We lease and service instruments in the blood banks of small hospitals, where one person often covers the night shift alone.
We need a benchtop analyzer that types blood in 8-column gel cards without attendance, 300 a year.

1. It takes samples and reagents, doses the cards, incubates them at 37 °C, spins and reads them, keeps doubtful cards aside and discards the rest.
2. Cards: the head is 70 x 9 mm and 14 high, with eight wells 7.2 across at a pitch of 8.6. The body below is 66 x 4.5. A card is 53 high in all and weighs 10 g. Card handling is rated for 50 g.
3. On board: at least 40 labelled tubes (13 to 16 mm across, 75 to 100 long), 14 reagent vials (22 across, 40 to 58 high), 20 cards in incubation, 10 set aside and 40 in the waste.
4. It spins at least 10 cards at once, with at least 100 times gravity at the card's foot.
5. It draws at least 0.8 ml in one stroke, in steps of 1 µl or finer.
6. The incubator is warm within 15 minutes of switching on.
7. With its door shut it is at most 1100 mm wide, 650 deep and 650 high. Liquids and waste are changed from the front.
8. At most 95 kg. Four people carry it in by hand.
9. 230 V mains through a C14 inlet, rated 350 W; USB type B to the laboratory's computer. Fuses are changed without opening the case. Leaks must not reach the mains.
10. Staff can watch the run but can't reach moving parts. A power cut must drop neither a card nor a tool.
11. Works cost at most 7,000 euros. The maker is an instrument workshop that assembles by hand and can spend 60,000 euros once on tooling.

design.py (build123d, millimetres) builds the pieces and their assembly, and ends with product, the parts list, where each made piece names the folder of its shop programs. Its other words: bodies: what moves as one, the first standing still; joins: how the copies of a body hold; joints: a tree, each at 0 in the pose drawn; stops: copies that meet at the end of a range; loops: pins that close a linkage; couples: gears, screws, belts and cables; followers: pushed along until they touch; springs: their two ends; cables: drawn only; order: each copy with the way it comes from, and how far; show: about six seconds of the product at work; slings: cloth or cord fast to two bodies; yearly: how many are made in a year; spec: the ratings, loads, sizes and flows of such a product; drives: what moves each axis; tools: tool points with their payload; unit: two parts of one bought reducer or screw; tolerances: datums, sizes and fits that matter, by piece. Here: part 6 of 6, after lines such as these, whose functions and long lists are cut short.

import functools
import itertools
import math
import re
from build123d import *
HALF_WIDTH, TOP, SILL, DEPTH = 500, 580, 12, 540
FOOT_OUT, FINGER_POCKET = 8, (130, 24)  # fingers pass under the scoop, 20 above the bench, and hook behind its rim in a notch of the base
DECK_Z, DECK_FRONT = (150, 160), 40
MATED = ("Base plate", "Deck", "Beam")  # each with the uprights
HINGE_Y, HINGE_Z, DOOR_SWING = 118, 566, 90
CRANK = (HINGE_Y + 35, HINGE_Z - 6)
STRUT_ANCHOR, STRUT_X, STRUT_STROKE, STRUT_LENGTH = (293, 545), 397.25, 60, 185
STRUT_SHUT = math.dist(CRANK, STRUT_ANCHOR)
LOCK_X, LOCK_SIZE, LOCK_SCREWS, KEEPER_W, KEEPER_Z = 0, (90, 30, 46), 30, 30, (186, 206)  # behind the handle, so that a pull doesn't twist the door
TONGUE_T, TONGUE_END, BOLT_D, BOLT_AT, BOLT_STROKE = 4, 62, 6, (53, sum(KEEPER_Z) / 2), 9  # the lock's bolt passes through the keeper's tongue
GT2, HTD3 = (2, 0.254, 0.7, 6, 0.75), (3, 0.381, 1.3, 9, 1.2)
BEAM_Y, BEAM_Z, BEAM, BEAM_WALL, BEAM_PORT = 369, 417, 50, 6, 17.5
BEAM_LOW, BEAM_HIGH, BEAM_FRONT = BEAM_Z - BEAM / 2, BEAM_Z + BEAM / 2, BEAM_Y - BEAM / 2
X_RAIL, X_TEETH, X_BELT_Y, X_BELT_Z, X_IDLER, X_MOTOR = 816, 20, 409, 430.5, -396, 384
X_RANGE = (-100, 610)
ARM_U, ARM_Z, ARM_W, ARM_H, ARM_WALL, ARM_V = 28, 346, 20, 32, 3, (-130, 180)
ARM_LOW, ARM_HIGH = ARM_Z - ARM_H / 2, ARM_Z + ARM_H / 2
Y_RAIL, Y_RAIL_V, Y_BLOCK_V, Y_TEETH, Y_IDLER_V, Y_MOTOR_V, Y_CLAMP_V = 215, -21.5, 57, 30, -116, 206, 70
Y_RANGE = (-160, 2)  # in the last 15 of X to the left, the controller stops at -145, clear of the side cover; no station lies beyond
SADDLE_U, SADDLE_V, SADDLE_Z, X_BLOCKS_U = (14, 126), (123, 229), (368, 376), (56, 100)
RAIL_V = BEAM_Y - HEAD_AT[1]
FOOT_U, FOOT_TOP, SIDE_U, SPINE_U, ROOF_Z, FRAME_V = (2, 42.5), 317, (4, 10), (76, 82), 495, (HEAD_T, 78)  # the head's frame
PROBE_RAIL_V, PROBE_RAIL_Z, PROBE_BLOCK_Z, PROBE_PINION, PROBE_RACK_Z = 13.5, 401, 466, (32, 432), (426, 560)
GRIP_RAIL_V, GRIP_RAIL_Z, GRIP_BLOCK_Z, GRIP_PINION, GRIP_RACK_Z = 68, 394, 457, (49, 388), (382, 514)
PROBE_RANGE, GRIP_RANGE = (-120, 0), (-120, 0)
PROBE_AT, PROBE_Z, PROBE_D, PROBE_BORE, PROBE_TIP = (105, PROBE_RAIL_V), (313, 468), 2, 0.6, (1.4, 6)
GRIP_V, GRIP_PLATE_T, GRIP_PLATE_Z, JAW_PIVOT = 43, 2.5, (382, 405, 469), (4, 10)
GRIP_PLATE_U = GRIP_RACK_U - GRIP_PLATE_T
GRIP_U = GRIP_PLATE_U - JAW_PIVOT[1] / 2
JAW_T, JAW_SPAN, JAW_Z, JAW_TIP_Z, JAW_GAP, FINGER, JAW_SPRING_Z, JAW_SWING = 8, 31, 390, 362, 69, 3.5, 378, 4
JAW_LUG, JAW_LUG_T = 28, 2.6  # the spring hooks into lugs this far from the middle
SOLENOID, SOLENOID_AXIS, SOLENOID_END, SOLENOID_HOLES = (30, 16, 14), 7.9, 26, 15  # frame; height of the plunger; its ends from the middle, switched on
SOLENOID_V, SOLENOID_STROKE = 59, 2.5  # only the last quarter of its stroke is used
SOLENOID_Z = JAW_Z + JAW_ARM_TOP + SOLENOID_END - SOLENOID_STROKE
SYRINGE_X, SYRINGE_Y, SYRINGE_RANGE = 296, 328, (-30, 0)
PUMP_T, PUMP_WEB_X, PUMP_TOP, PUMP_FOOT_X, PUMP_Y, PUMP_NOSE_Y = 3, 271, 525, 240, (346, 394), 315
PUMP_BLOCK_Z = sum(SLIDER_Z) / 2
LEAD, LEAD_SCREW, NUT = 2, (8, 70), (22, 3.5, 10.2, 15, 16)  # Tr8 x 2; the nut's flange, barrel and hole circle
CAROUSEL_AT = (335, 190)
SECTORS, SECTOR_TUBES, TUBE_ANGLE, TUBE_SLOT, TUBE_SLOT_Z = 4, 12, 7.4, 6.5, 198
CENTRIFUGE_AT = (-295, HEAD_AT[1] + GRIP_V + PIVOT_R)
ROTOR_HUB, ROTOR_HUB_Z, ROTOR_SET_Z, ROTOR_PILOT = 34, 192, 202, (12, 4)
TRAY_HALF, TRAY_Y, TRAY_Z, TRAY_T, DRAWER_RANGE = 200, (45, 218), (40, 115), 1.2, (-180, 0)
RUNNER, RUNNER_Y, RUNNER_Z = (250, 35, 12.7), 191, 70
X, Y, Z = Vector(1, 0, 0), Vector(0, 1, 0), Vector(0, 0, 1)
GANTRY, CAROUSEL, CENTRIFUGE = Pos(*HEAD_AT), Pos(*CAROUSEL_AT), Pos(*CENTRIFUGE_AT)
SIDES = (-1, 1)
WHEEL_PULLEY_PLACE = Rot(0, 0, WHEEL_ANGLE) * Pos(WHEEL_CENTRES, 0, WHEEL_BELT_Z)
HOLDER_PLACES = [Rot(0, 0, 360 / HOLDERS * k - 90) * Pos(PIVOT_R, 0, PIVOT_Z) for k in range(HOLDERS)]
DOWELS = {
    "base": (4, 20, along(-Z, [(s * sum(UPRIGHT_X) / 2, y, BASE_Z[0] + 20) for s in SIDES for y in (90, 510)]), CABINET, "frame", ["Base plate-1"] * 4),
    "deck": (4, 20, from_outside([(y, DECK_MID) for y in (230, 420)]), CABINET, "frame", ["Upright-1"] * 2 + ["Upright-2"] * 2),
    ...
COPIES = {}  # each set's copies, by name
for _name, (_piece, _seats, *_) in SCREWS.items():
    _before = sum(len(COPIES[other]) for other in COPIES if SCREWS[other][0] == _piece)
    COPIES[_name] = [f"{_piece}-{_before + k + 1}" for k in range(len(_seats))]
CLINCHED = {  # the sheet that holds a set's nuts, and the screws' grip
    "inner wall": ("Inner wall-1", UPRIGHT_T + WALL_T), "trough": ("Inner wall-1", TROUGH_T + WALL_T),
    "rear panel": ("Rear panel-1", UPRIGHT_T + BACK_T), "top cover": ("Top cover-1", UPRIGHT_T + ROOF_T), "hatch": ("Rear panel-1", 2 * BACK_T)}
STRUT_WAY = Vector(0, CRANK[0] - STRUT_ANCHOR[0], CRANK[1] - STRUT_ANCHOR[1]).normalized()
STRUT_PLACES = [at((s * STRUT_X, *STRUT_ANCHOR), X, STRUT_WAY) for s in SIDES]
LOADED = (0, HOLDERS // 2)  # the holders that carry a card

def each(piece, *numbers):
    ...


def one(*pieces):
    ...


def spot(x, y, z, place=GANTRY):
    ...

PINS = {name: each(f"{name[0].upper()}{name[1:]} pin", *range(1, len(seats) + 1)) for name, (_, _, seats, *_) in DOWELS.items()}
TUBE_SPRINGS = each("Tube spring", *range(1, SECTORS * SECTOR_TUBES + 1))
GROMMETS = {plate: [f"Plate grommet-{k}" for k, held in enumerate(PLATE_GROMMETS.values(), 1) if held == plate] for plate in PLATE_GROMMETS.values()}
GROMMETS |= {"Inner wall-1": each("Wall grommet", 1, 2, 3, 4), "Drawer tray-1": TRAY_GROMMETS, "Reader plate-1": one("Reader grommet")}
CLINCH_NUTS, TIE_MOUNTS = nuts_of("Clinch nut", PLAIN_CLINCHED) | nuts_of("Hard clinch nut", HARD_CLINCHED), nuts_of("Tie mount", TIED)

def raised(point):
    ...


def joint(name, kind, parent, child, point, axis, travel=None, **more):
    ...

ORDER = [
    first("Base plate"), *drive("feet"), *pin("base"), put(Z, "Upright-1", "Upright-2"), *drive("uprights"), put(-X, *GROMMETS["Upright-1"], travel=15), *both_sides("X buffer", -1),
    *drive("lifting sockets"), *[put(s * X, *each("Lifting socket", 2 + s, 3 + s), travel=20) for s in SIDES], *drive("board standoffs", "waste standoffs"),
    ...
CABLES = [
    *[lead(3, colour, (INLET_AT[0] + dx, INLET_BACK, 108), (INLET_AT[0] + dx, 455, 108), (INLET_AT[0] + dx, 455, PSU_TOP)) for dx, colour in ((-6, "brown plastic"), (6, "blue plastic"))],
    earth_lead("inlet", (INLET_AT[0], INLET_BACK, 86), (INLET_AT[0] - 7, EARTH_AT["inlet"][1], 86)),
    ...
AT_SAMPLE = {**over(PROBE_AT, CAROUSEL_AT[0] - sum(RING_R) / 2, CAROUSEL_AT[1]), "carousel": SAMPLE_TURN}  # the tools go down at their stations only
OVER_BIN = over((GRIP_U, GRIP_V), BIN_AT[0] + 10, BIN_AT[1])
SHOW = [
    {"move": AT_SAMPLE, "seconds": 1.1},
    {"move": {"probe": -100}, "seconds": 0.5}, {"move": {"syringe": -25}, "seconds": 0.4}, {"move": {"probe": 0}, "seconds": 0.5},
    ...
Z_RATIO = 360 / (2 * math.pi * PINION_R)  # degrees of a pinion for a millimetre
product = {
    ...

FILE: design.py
    "joins": [
        *[[piece, "Door-1", "glue"] for piece in one("Window pane", "Lock keeper", "Door arm-1", "Door arm-2")],
        *[[block, cover, "glue"] for block, cover in zip(each("Cover block", 1, 2), one("Left cover", "Right cover"))],
        *[[pad, jaw, "glue"] for pad, jaw in zip(each("Jaw pad", 1, 2), one("Front jaw", "Rear jaw"))], *[[magnet, "Head roof-1", "glue"] for magnet in each("Parking magnet", 1, 2)],
        *[[piece, "Blue front-1", "glue"] for piece in each("Front block", 1, 2) + each("Status lamp", 1, 2)],
        *[[nut, CLINCHED[name][0], "press"] for name, nuts in CLINCH_NUTS.items() for nut in nuts],
        *[join for k in (1, 2) for join in ([f"Hinge bush-{k}", f"Door arm-{k}", "press"], [f"Door stop pin-{k}", f"Upright-{k}", "press"], [f"X buffer-{k}", f"Upright-{k}", "glue"],
                                            [f"Heater mat-{k}", f"Heat block-{k}", "glue"], [f"Bearing outer ring-{k}", "Carousel housing-1", "press"],
                                            [f"Bearing inner ring-{k}", "Carousel shaft-1", "glue"], [f"Gel card-{k}", f"Card holder-{LOADED[k - 1] + 1}", "rests"])],
        *[[spring, f"Tube sector-{k // SECTOR_TUBES + 1}", "clamp"] for k, spring in enumerate(TUBE_SPRINGS)],
        *[[piece, panel, "snap"] for panel, pieces in GROMMETS.items() for piece in pieces],
        *[[bottle, "Drip tray-1", "rests"] for bottle in each("Bottle", 1, 2, 3)], ["Drip tray-1", "Drawer tray-1", "rests"], ["Drawer magnet-1", "Drawer tray-1", "glue"], ["Waste box-1", "Waste shelf-1", "rests"],
        *[[copy, seat, "press"] for name, (*_, seats) in DOWELS.items() for copy, seat in zip(PINS[name], seats)], ["Gripper stop sleeve-1", "Gripper stop pin-1", "press"],
        ["Scanner mirror-1", "Mirror bracket-1", "glue"], ["Bowl collar-1", "Bowl-1", "glue"], ["Bowl plug-1", "Bowl-1", "snap"], ["Probe union-1", "Probe-1", "crimp"],
        ["Earth stud-1", "Rear panel-1", "press"], ["Idler pin-1", "Arm-1", "press"], ["Index pin-1", "Carousel disc-1", "press"], ["Card bin-1", "Deck-1", "rests"],
    ],

    "joints": [
        joint("X", "slide", "frame", "carriage", spot(X_BLOCKS_U[0], RAIL_V, BEAM_LOW), X, X_RANGE),
        joint("Y", "slide", "carriage", "head", spot(ARM_U, Y_BLOCK_V, ARM_LOW), Y, Y_RANGE),
        joint("probe", "slide", "head", "probe", spot(SPINE_U[1], PROBE_RAIL_V, PROBE_BLOCK_Z), Z, PROBE_RANGE, after=AT_SAMPLE),
        joint("gripper", "slide", "head", "gripper", spot(SPINE_U[0], GRIP_RAIL_V, GRIP_BLOCK_Z), Z, GRIP_RANGE, after=OVER_BIN),
        joint("jaws", "slide", "gripper", "armature", spot(GRIP_PLATE_U - SOLENOID_AXIS, SOLENOID_V, SOLENOID_Z), -Z, (0, SOLENOID_STROKE)),
        joint("rear jaw", "hinge", "gripper", "rear jaw", spot(GRIP_U, GRIP_V + JAW_SPAN, JAW_Z), X, (0, JAW_SWING)),
        joint("front jaw", "hinge", "gripper", "front jaw", spot(GRIP_U, GRIP_V - JAW_SPAN, JAW_Z), -X, (0, JAW_SWING)),
        joint("carousel", "hinge", "frame", "carousel", (*CAROUSEL_AT, DECK_Z[1]), Z),
        joint("centrifuge", "hinge", "frame", "rotor", (*CENTRIFUGE_AT, ROTOR_HUB_Z), Z),
        joint("syringe", "slide", "frame", "plunger", (PUMP_WEB_X, BEAM_Y, PUMP_BLOCK_Z), Z, SYRINGE_RANGE),
        joint("X rotor", "hinge", "frame", "X rotor", (X_MOTOR, X_BELT_Y, X_BELT_Z), -Z),
        joint("X idler", "hinge", "frame", "X idler", (X_IDLER, X_BELT_Y, X_BELT_Z), -Z),
        joint("Y rotor", "hinge", "carriage", "Y rotor", spot(ARM_U, Y_MOTOR_V, ARM_Z), -X),
        joint("Y idler", "hinge", "carriage", "Y idler", spot(ARM_U, Y_IDLER_V, ARM_Z), -X),
        joint("probe rotor", "hinge", "head", "probe rotor", spot(SPINE_U[1], *PROBE_PINION), -X),
        joint("gripper rotor", "hinge", "head", "gripper rotor", spot(SPINE_U[0], *GRIP_PINION), X),
        joint("pump rotor", "hinge", "frame", "pump rotor", (SYRINGE_X, BEAM_Y, PUMP_TOP), -Z),
        joint("carousel rotor", "hinge", "frame", "carousel rotor", (CAROUSEL * WHEEL_PULLEY_PLACE).position, Z),
        *[joint(f"holder {k + 1}", "hinge", "rotor", f"holder {k + 1}", (CENTRIFUGE * p).position, -Plane(p).y_dir, (0, 90), holds_by="load") for k, p in enumerate(HOLDER_PLACES)],
        joint("lock", "slide", "frame", "bolt", (LOCK_X, *BOLT_AT), -X, (0, BOLT_STROKE)),
        joint("door", "hinge", "frame", "door", (0, HINGE_Y, HINGE_Z), -X, (0, DOOR_SWING), after={"lock": BOLT_STROKE}),
        *[j for k, p in enumerate(STRUT_PLACES, 1) for j in (joint(f"gas spring eye {k}", "hinge", "frame", f"gas spring tube {k}", p.position, X),
                                                             joint(f"gas spring {k}", "slide", f"gas spring tube {k}", f"gas spring rod {k}", p.position, STRUT_WAY,
                                                                   (STRUT_LENGTH - STRUT_STROKE - STRUT_SHUT, STRUT_LENGTH - STRUT_SHUT)))],
        joint("drawer", "slide", "frame", "drawer", (TRAY_HALF, RUNNER_Y, RUNNER_Z), Y, DRAWER_RANGE),
    ],
    "stops": [{"joint": "door", "at": 0, "between": ["Lock keeper-1", "Door lock-1"]}, {"joint": "door", "at": DOOR_SWING, "between": ["Door arm-2", "Door stop pin-2"]},
              {"joint": "front jaw", "at": 0, "between": ["Front jaw-1", *COPIES["jaw stop"]]}],
    "loops": [{"between": [f"gas spring rod {k}", "door"], "at": raised((s * STRUT_X, *CRANK)), "axis": list(X)} for k, s in enumerate(SIDES, 1)],
    "couples": [
        {"follows": "X rotor", "drive": "X", "ratio": 360 / (X_TEETH * HTD3[0]), "between": ["X pulley-1", "X belt clamp-1"], "belt": "X belt-1"},
        {"follows": "X idler", "drive": "X rotor", "between": ["X idler-1", "X pulley-1"], "belt": "X belt-1"},
        {"follows": "Y rotor", "drive": "Y", "ratio": 360 / (Y_TEETH * GT2[0]), "between": ["Y pulley-1", "Y belt clamp-1"], "belt": "Y belt-1"},
        {"follows": "Y idler", "drive": "Y rotor", "between": ["Y idler-1", "Y pulley-1"], "belt": "Y belt-1"},
        {"follows": "probe rotor", "drive": "probe", "ratio": Z_RATIO, "between": ["Pinion-1", "Probe rack-1"]},
        {"follows": "gripper rotor", "drive": "gripper", "ratio": Z_RATIO, "between": ["Pinion-2", "Gripper rack-1"]},
        {"follows": "pump rotor", "drive": "syringe", "ratio": 360 / LEAD, "between": ["Lead screw-1", "Lead nut-1"], "unit": True},
        {"follows": "carousel rotor", "drive": "carousel", "between": ["Carousel pulley-1", "Carousel wheel-1"], "belt": "Carousel belt-1"},
    ],
    "followers": [{"joint": "front jaw", "between": ["Front jaw-1", "Solenoid plunger-1"], "toward": -1}, {"joint": "rear jaw", "between": ["Rear jaw-1", "Front jaw-1"], "toward": -1}],
    "springs": [{"copy": "Jaw spring-1", **{end: [body, raised(spot(GRIP_U, GRIP_V + s * JAW_LUG, JAW_SPRING_Z))] for end, body, s in zip(("from", "to"), ("front jaw", "rear jaw"), SIDES)}}],
    "slings": [["X chain-1", "frame", "carriage"], ["Y chain-1", "carriage", "head"]],  # they roll on in their loops and carry no load
    "drives": [
        {"joint": "X", "by": ["X motor-1", "X motor shaft-1"], "rated": 60, "peak": 110, "speed": 400},
        {"joint": "Y", "by": ["Y motor-1", "Y motor shaft-1"], "rated": 25, "peak": 40, "speed": 300},
        {"joint": "probe", "by": ["Z motor-1", "Z motor shaft-1"], "rated": 12, "peak": 17, "speed": 200},
        {"joint": "gripper", "by": ["Z motor-2", "Z motor shaft-2"], "rated": 12, "peak": 17, "speed": 150},
        {"joint": "jaws", "by": ["Solenoid-1", "Solenoid plunger-1"], "rated": 3.2, "peak": 8, "speed": 10},
        {"joint": "carousel", "by": ["Carousel motor-1", "Carousel motor shaft-1"], "rated": 2, "peak": 2.6, "speed": 120},
        {"joint": "centrifuge", "by": ["Centrifuge motor-1", "Centrifuge motor shaft-1"], "rated": 0.25, "peak": 0.6, "speed": 5940},
        {"joint": "syringe", "by": ["Pump motor-1", "Lead screw-1"], "rated": 100, "peak": 160, "speed": 20},
        {"joint": "lock", "by": ["Door lock-1", "Lock bolt-1"], "rated": 6, "peak": 15, "speed": 60},
    ],
    "tools": [{"on": "Probe-1", "at": raised(spot(*PROBE_AT, PROBE_Z[0])), "payload_kg": 0.001}, {"on": "Gripper plate-1", "at": raised(spot(GRIP_U, GRIP_V, JAW_TIP_Z)), "payload_kg": 0.05}],
    "tolerances": {"together": [[piece, "Upright"] for piece in MATED]},
    "cables": CABLES,
    "order": ORDER,
    "show": SHOW,
    # the mass is an estimate, dry; the heaters keep the cards at 37 C
    "spec": {"size": [2 * HALF_WIDTH, None, TOP + FOOT_OUT], "grams": 85000, "volts": 230, "watts": 350, "hot": {"Heater mat-1": 45, "Heater mat-2": 45}},
}
